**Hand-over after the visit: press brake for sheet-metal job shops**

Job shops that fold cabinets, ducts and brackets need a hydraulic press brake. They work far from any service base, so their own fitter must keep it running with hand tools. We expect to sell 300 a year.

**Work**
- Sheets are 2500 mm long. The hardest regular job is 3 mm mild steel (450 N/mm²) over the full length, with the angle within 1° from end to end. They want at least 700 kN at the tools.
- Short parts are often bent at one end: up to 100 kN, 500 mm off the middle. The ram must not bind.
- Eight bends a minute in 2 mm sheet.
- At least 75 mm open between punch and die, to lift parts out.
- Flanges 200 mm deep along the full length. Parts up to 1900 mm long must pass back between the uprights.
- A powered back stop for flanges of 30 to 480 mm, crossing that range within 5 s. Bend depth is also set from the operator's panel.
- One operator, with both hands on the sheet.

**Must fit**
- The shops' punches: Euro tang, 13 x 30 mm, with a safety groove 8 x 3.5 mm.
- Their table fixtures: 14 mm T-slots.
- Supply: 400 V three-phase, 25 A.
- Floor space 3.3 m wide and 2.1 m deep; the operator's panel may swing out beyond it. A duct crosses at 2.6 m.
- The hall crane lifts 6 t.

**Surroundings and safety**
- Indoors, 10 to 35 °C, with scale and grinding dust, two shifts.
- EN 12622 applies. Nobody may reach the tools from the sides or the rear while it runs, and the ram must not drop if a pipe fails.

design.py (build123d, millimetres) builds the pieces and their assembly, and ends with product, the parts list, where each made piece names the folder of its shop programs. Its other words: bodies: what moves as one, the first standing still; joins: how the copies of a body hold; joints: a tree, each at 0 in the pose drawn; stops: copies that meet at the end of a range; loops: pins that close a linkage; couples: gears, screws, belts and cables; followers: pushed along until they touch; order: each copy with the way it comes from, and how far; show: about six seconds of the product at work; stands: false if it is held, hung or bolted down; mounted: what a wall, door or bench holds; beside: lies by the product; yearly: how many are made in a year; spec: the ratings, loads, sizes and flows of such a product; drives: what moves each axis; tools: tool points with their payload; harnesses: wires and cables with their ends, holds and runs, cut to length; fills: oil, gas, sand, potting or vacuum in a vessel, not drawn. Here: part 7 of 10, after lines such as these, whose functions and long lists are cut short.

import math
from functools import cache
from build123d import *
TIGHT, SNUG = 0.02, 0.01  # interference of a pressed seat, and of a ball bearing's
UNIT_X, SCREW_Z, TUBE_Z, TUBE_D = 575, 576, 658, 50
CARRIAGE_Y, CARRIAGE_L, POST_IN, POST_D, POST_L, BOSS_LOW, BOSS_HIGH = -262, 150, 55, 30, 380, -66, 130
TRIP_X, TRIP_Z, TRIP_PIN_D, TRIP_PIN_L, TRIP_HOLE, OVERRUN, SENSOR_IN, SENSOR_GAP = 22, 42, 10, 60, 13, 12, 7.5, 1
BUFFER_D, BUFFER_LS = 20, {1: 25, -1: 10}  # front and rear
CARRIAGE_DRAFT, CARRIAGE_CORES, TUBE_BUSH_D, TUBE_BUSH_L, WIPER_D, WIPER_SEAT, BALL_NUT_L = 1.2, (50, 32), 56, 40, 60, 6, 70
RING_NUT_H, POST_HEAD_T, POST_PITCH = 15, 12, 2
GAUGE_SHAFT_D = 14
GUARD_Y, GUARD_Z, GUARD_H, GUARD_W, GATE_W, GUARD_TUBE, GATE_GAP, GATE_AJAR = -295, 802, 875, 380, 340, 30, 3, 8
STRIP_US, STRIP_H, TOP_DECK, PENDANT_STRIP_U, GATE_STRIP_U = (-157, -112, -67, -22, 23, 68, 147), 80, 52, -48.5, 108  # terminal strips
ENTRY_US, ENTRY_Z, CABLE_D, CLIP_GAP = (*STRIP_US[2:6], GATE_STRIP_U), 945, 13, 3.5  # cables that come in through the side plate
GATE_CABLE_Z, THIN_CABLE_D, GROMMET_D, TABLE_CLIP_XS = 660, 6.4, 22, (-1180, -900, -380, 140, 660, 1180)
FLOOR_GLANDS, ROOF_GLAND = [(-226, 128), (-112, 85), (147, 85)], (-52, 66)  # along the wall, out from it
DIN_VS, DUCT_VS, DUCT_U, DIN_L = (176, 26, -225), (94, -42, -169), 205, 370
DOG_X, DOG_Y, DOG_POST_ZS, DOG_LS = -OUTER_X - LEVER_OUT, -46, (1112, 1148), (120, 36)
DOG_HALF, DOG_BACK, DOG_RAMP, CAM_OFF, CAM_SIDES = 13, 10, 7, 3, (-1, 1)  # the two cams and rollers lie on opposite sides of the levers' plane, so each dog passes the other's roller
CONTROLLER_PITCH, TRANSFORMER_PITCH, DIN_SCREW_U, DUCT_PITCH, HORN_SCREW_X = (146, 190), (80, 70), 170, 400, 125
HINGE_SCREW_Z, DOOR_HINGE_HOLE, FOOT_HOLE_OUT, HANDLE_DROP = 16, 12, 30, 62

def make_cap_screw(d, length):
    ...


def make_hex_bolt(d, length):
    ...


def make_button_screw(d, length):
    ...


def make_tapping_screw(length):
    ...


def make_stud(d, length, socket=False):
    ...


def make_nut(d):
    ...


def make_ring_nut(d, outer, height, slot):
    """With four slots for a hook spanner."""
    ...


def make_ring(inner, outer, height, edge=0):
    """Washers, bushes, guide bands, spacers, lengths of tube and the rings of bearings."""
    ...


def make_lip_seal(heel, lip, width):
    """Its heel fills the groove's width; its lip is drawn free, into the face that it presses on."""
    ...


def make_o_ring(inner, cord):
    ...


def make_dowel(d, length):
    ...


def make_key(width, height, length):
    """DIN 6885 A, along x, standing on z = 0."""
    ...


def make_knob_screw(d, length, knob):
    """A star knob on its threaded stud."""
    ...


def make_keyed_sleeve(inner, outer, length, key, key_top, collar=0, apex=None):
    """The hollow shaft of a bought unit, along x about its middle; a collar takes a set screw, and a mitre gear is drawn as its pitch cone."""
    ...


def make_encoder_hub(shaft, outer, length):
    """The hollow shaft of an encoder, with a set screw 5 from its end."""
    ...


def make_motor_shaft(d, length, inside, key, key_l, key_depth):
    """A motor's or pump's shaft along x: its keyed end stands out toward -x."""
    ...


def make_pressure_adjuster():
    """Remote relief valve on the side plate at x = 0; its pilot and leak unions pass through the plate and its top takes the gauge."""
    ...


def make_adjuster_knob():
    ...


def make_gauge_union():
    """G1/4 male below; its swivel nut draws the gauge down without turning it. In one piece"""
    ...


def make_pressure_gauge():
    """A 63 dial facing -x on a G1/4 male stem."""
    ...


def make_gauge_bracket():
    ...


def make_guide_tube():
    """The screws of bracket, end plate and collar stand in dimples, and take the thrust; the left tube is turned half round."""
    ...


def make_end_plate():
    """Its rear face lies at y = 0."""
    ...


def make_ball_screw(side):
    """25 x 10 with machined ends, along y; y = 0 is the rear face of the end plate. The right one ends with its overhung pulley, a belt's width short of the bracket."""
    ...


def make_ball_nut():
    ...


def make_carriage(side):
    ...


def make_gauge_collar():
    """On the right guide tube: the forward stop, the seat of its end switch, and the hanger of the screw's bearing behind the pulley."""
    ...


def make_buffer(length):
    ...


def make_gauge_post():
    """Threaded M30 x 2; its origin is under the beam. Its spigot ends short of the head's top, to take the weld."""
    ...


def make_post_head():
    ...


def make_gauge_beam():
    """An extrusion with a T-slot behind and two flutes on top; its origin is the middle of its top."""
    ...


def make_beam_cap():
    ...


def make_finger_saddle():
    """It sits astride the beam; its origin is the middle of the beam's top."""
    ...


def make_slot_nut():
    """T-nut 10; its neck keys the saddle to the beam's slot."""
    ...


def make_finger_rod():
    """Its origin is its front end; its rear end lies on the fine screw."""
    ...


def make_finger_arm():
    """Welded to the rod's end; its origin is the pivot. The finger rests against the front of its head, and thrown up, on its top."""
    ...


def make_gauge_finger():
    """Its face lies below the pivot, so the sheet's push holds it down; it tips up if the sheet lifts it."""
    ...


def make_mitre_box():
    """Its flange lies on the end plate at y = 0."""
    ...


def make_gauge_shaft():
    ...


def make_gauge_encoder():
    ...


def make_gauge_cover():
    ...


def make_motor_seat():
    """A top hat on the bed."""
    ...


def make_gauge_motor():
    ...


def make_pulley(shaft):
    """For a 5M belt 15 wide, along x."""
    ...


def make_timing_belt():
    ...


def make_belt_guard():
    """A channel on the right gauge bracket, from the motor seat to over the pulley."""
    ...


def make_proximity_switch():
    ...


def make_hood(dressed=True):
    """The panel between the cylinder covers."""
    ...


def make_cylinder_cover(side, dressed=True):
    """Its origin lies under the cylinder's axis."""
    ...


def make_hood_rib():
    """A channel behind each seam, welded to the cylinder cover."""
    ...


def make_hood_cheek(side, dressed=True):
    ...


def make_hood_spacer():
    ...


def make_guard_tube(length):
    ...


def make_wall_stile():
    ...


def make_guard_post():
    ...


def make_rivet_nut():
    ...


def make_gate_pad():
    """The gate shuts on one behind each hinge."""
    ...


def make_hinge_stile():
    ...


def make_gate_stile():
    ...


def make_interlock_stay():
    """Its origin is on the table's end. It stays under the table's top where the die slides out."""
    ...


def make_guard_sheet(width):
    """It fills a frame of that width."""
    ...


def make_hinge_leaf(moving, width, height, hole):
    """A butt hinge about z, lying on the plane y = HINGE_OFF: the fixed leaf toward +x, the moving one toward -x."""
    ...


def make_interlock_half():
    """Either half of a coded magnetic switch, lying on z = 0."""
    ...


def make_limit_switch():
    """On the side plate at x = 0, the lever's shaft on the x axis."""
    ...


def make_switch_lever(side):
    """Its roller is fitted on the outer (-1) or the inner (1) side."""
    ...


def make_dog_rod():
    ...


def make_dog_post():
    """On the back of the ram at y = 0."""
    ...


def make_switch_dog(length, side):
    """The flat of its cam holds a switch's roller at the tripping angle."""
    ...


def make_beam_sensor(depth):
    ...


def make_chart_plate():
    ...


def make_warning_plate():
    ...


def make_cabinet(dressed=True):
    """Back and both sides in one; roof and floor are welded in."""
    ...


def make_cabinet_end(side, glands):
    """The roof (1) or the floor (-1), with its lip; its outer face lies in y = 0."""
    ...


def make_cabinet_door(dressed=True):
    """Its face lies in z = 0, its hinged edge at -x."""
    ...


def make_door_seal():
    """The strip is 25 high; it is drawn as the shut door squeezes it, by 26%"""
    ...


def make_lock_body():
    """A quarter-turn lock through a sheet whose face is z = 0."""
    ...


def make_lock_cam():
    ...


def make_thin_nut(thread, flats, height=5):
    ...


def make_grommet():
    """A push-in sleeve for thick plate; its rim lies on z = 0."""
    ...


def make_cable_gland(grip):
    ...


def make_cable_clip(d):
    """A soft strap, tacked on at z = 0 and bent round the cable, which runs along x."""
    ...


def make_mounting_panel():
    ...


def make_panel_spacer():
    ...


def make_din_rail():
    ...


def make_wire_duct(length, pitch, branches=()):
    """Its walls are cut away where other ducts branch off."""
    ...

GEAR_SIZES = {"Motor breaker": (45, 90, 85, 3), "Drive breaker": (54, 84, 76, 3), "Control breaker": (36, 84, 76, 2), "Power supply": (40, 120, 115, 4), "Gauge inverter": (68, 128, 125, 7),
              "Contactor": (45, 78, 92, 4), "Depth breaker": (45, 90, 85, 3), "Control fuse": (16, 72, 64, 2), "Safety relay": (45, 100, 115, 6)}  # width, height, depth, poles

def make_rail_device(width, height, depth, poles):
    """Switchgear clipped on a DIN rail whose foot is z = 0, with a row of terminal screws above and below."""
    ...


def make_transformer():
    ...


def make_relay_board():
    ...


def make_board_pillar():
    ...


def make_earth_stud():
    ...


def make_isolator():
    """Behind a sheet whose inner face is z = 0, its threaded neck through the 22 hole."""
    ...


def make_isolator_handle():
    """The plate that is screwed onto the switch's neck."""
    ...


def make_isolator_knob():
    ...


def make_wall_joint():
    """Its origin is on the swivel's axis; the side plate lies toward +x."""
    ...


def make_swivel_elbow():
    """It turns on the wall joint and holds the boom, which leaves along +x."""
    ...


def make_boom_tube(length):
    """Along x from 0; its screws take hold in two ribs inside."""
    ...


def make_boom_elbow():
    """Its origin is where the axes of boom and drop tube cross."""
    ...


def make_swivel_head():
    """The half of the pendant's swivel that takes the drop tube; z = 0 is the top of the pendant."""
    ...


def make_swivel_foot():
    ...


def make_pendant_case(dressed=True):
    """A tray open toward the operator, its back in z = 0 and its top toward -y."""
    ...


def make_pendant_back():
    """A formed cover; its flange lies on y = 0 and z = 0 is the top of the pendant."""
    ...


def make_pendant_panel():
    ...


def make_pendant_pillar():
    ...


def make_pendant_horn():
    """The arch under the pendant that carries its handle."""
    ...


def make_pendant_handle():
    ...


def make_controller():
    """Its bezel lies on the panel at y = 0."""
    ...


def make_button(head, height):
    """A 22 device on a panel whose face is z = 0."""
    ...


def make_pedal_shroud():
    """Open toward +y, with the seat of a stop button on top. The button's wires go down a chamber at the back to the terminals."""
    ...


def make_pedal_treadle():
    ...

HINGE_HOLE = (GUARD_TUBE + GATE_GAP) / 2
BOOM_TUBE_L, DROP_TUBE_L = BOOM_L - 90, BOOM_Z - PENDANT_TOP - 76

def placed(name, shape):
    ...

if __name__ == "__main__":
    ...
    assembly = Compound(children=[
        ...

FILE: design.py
        *placed("Inlet O-ring", make_o_ring(30, 3.5)),  # Inlet O-ring
        *placed("Pressure adjuster", make_pressure_adjuster()),  # Pressure adjuster
        *placed("Adjuster knob", make_adjuster_knob()),  # Adjuster knob
        *placed("Adjuster screw", make_cap_screw(6, 55)),  # Adjuster screw
        *placed("Gauge union", make_gauge_union()),  # Gauge union
        *placed("Pressure gauge", make_pressure_gauge()),  # Pressure gauge
        *placed("Gauge bracket", make_gauge_bracket()),  # Gauge bracket
        *placed("Gauge bracket screw", make_cap_screw(12, 40)),  # Gauge bracket screw
        *placed("Guide tube", make_guide_tube()),  # Guide tube
        *placed("Tube set screw", make_stud(8, 30, socket=True)),  # Tube set screw
        *placed("End plate", make_end_plate()),  # End plate
        *placed("End plate bolt", make_hex_bolt(8, 25)),  # End plate bolt
        *placed("End plate screw", make_stud(8, 16, socket=True)),  # End plate screw
        *placed("Ball screw", make_ball_screw(1)),  # Ball screw
        *placed("Short ball screw", make_ball_screw(-1)),  # Short ball screw
        *placed("Ball nut", make_ball_nut()),  # Ball nut
        *placed("Ball nut screw", make_cap_screw(6, 25)),  # Ball nut screw
        *placed("Right carriage", make_carriage(-1)),  # Right carriage
        *placed("Left carriage", make_carriage(1)),  # Left carriage
        *placed("Carriage bush", make_ring(TUBE_D + 0.02, TUBE_BUSH_D + TIGHT, TUBE_BUSH_L, 0.5)),  # Carriage bush
        *placed("Carriage wiper", make_lip_seal(WIPER_D + 4 * TIGHT, TUBE_D - 0.4, 5)),  # Carriage wiper
        *placed("Front bearing inner", make_ring(17, 22.8, 10)),  # Front bearing inner
        *placed("Front bearing outer", make_ring(23.2, 35, 10)),  # Front bearing outer
        *placed("Fixed bearing inner", make_ring(17, 25, 17.5)),  # Fixed bearing inner
        *placed("Fixed bearing outer", make_ring(25.2, 40, 17.5)),  # Fixed bearing outer
        *placed("Screw lock nut", make_thin_nut(17, 22)),  # Screw lock nut
        *placed("Screw key", make_key(4, 4, 16)),  # Screw key
        *placed("Mitre box", make_mitre_box()),  # Mitre box
        *placed("Mitre input", make_keyed_sleeve(12, 22, 27, 4, 7.8, apex=-26.5)),  # Mitre input
        *placed("Mitre output", make_keyed_sleeve(GAUGE_SHAFT_D, 24, 60, 5, 9.3, collar=12, apex=0)),  # Mitre output
        *placed("Mitre screw", make_cap_screw(5, 90)),  # Mitre screw
        *placed("Gauge shaft", make_gauge_shaft()),  # Gauge shaft
        *placed("Gauge shaft key", make_key(5, 5, 40)),  # Gauge shaft key
        *placed("Gauge encoder", make_gauge_encoder()),  # Gauge encoder
        *placed("Gauge encoder hub", make_encoder_hub(GAUGE_SHAFT_D, 24, 26)),  # Gauge encoder hub
        *placed("Encoder screw", make_cap_screw(4, 14)),  # Encoder screw
        *placed("Gauge cover", make_gauge_cover()),  # Gauge cover
        *placed("Cover screw", make_button_screw(5, 10)),  # Cover screw
        *placed("Gauge collar", make_gauge_collar()),  # Gauge collar
        *placed("Proximity switch", make_proximity_switch()),  # Proximity switch
        *placed("Sensor nut", make_thin_nut(8, 13, 4)),  # Sensor nut
        *placed("Trip pin", make_dowel(TRIP_PIN_D, TRIP_PIN_L)),  # Trip pin
        *placed("Front buffer", make_buffer(BUFFER_LS[1])),  # Front buffer
        *placed("Rear buffer", make_buffer(BUFFER_LS[-1])),  # Rear buffer
        *placed("Motor seat", make_motor_seat()),  # Motor seat
        *placed("Seat lock washer", make_ring(8.7, 16.6, 2)),  # Seat lock washer
        *placed("Seat screw", make_cap_screw(8, 20)),  # Seat screw
        *placed("Gauge motor", make_gauge_motor()),  # Gauge motor
        *placed("Gauge motor shaft", make_motor_shaft(14, 30, 138, 5, 16, 3)),  # Gauge motor shaft
        *placed("Gauge motor screw", make_cap_screw(6, 14)),  # Gauge motor screw
        *placed("Motor pulley", make_pulley(14)),  # Motor pulley
        *placed("Screw pulley", make_pulley(17)),  # Screw pulley
        *placed("Pulley key", make_key(5, 5, 16)),  # Pulley key
        *placed("Pulley set screw", make_stud(5, 8, socket=True)),  # Pulley set screw
        *placed("Timing belt", make_timing_belt()),  # Timing belt
        *placed("Belt guard", make_belt_guard()),  # Belt guard
        *placed("Gauge beam", make_gauge_beam()),  # Gauge beam
        *placed("Beam cap", make_beam_cap()),  # Beam cap
        *placed("Beam cap screw", make_button_screw(6, 16)),  # Beam cap screw
        *placed("Gauge post", make_gauge_post()),  # Gauge post
        *placed("Post head", make_post_head()),  # Post head
        *placed("Post screw", make_cap_screw(8, 30)),  # Post screw
        *placed("Ring nut", make_ring_nut(POST_D, 48, RING_NUT_H, 6)),  # Ring nut
        *placed("Finger saddle", make_finger_saddle()),  # Finger saddle
        *placed("Slot nut", make_slot_nut()),  # Slot nut
        *placed("Saddle knob", make_knob_screw(8, 25, 32)),  # Saddle knob
        *placed("Fine knob", make_knob_screw(10, 35, 38)),  # Fine knob
        *placed("Fine nut", make_thin_nut(10, 16)),  # Fine nut
        *placed("Rod knob", make_knob_screw(6, 16, 25)),  # Rod knob
        *placed("Finger rod", make_finger_rod()),  # Finger rod
        *placed("Finger arm", make_finger_arm()),  # Finger arm
        *placed("Gauge finger", make_gauge_finger()),  # Gauge finger
        *placed("Finger pin", make_dowel(6, 30)),  # Finger pin
        *placed("Hood", make_hood()),  # Hood
        *placed("Right cylinder cover", make_cylinder_cover(-1)),  # Right cylinder cover
        *placed("Left cylinder cover", make_cylinder_cover(1)),  # Left cylinder cover
        *placed("Right hood cheek", make_hood_cheek(-1)),  # Right hood cheek
        *placed("Left hood cheek", make_hood_cheek(1)),  # Left hood cheek
        *placed("Hood rib", make_hood_rib()),  # Hood rib
        *placed("Seam nut", make_nut(5)),  # Seam nut
        *placed("Seam screw", make_button_screw(5, 12)),  # Seam screw
        *placed("Hood spacer", make_hood_spacer()),  # Hood spacer
        *placed("Hood screw", make_button_screw(8, 20)),  # Hood screw
        *placed("Wall stile", make_wall_stile()),  # Wall stile
        *placed("Guard post", make_guard_post()),  # Guard post
        *placed("Gate pad", make_gate_pad()),  # Gate pad
        *placed("Guard rail", make_guard_tube(GUARD_W)),  # Guard rail
        *placed("Guard sheet", make_guard_sheet(GUARD_W)),  # Guard sheet
        *placed("Guard screw", make_cap_screw(8, 16)),  # Guard screw
        *placed("Hinge stile", make_hinge_stile()),  # Hinge stile
        *placed("Gate stile", make_gate_stile()),  # Gate stile
        *placed("Gate rail", make_guard_tube(GATE_W)),  # Gate rail
        *placed("Gate sheet", make_guard_sheet(GATE_W)),  # Gate sheet
        *placed("Gate hinge", make_hinge_leaf(False, 26, 50, HINGE_HOLE)),  # Gate hinge
        *placed("Gate hinge leaf", make_hinge_leaf(True, 26, 50, HINGE_HOLE)),  # Gate hinge leaf
        *placed("Post rivet nut", make_rivet_nut()),  # Post rivet nut
        *placed("Gate rivet nut", make_rivet_nut()),  # Gate rivet nut
        *placed("Post hinge screw", make_button_screw(4, 12)),  # Post hinge screw
        *placed("Interlock stay", make_interlock_stay()),  # Interlock stay
        *placed("Stay screw", make_cap_screw(8, 20)),  # Stay screw
        *placed("Gate interlock", make_interlock_half()),  # Gate interlock
        *placed("Interlock magnet", make_interlock_half()),  # Interlock magnet
        *placed("Interlock screw", make_button_screw(4, 16)),  # Interlock screw
        *placed("Limit switch", make_limit_switch()),  # Limit switch
        *placed("Switch lever", make_switch_lever(CAM_SIDES[0])),  # Switch lever
        *placed("Top switch lever", make_switch_lever(CAM_SIDES[1])),  # Top switch lever
        *placed("Switch screw", make_cap_screw(4, 30)),  # Switch screw
        *placed("Dog rod", make_dog_rod()),  # Dog rod
        *placed("Dog post", make_dog_post()),  # Dog post
        *placed("Dog post screw", make_cap_screw(8, 40)),  # Dog post screw
        *placed("Speed dog", make_switch_dog(DOG_LS[0], CAM_SIDES[0])),  # Speed dog
        *placed("Top dog", make_switch_dog(DOG_LS[1], CAM_SIDES[1])),  # Top dog
        *placed("Dog screw", make_stud(6, 8, socket=True)),  # Dog screw
        *placed("Rear beam sensor", make_beam_sensor(40)),  # Rear beam sensor
        *placed("Beam reflector", make_beam_sensor(12)),  # Beam reflector
        *placed("Sensor screw", make_cap_screw(4, 12)),  # Sensor screw
        *placed("Chart plate", make_chart_plate()),  # Chart plate
        *placed("Chart screw", make_button_screw(3, 6)),  # Chart screw
        *placed("Cabinet", make_cabinet()),  # Cabinet
        *placed("Cabinet floor", make_cabinet_end(-1, FLOOR_GLANDS)),  # Cabinet floor
        *placed("Cabinet roof", make_cabinet_end(1, [ROOF_GLAND])),  # Cabinet roof
        *placed("Cabinet door", make_cabinet_door()),  # Cabinet door
        *placed("Door seal", make_door_seal()),  # Door seal
        *placed("Warning plate", make_warning_plate()),  # Warning plate
        *placed("Door hinge", make_hinge_leaf(False, 20, 54, DOOR_HINGE_HOLE)),  # Door hinge
        *placed("Door hinge leaf", make_hinge_leaf(True, 20, 54, DOOR_HINGE_HOLE)),  # Door hinge leaf
        *placed("Cabinet hinge screw", make_tapping_screw(9.5)),  # Cabinet hinge screw
        *placed("Door lock", make_lock_body()),  # Door lock
        *placed("Lock cam", make_lock_cam()),  # Lock cam
        *placed("Lock nut", make_thin_nut(22, 27)),  # Lock nut
        *placed("Grommet", make_grommet()),  # Grommet
        *placed("Cable gland", make_cable_gland(CABLE_D)),  # Cable gland
        *placed("Conduit fitting", make_cable_gland(19.2)),  # Conduit fitting
        *placed("Cable clip", make_cable_clip(CABLE_D)),  # Cable clip
        *placed("Small cable clip", make_cable_clip(THIN_CABLE_D)),  # Small cable clip
        *placed("Gland nut", make_thin_nut(25, 30)),  # Gland nut
        *placed("Mounting panel", make_mounting_panel()),  # Mounting panel
        *placed("Panel spacer", make_panel_spacer()),  # Panel spacer
        *placed("Cabinet screw", make_cap_screw(8, 30)),  # Cabinet screw
        *placed("DIN rail", make_din_rail()),  # DIN rail
        *placed("Cross duct", make_wire_duct(356, 2 * DIN_SCREW_U)),  # Cross duct
        *placed("Side duct", make_wire_duct(440, DUCT_PITCH, DUCT_VS)),  # Side duct
        *placed("Panel screw", make_button_screw(4, 6)),  # Panel screw
        *placed("Motor breaker", make_rail_device(*GEAR_SIZES["Motor breaker"])),  # Motor breaker
        *placed("Drive breaker", make_rail_device(*GEAR_SIZES["Drive breaker"])),  # Drive breaker
        *placed("Control breaker", make_rail_device(*GEAR_SIZES["Control breaker"])),  # Control breaker
        *placed("Power supply", make_rail_device(*GEAR_SIZES["Power supply"])),  # Power supply
        *placed("Gauge inverter", make_rail_device(*GEAR_SIZES["Gauge inverter"])),  # Gauge inverter
        *placed("Contactor", make_rail_device(*GEAR_SIZES["Contactor"])),  # Contactor
        *placed("Depth breaker", make_rail_device(*GEAR_SIZES["Depth breaker"])),  # Depth breaker
        *placed("Control fuse", make_rail_device(*GEAR_SIZES["Control fuse"])),  # Control fuse
        *placed("Safety relay", make_rail_device(*GEAR_SIZES["Safety relay"])),  # Safety relay
        *placed("Terminal strip", make_rail_device(44, STRIP_H, 80, 8)),  # Terminal strip
        *placed("Gate terminal strip", make_rail_device(23, STRIP_H, 80, 4)),  # Gate terminal strip
        *placed("Transformer", make_transformer()),  # Transformer
        *placed("Relay board", make_relay_board()),  # Relay board
        *placed("Board pillar", make_board_pillar()),  # Board pillar
        *placed("Board screw", make_button_screw(3, 6)),  # Board screw
        *placed("Isolator", make_isolator()),  # Isolator
        *placed("Isolator handle", make_isolator_handle()),  # Isolator handle
        *placed("Isolator knob", make_isolator_knob()),  # Isolator knob
        *placed("Wall joint", make_wall_joint()),  # Wall joint
        *placed("Swivel elbow", make_swivel_elbow()),  # Swivel elbow
        *placed("Wall joint screw", make_cap_screw(8, 20)),  # Wall joint screw
        *placed("Boom tube", make_boom_tube(BOOM_TUBE_L)),  # Boom tube
        *placed("Boom elbow", make_boom_elbow()),  # Boom elbow
        *placed("Drop tube", make_boom_tube(DROP_TUBE_L)),  # Drop tube
        *placed("Boom screw", make_button_screw(6, 16)),  # Boom screw
        *placed("Swivel head", make_swivel_head()),  # Swivel head
        *placed("Swivel foot", make_swivel_foot()),  # Swivel foot
        *placed("Pendant case", make_pendant_case()),  # Pendant case
        *placed("Case screw", make_cap_screw(5, 12)),  # Case screw
        *placed("Pendant back", make_pendant_back()),  # Pendant back
        *placed("Pendant panel", make_pendant_panel()),  # Pendant panel
        *placed("Pendant pillar", make_pendant_pillar()),  # Pendant pillar
        *placed("Pendant screw", make_button_screw(4, 12)),  # Pendant screw
        *placed("Pendant horn", make_pendant_horn()),  # Pendant horn
        *placed("Pendant handle", make_pendant_handle()),  # Pendant handle
        *placed("Handle screw", make_cap_screw(6, 55)),  # Handle screw
        *placed("Controller", make_controller()),  # Controller
        *placed("Push button", make_button(24, 18)),  # Push button
        *placed("Stop button", make_button(24, 18)),  # Stop button
        *placed("Mode button", make_button(24, 18)),  # Mode button
        *placed("Emergency stop", make_button(40, 30)),  # Emergency stop
        *placed("Button nut", make_thin_nut(22, 27)),  # Button nut
        *placed("Pedal shroud", make_pedal_shroud()),  # Pedal shroud
        *placed("Pedal treadle", make_pedal_treadle()),  # Pedal treadle
        *placed("Earth stud", make_earth_stud()),  # Earth stud
        *placed("Frame earth stud", make_stud(6, 25)),  # Frame earth stud
        *placed("Earth nut", make_nut(6)),  # Earth nut
    ])
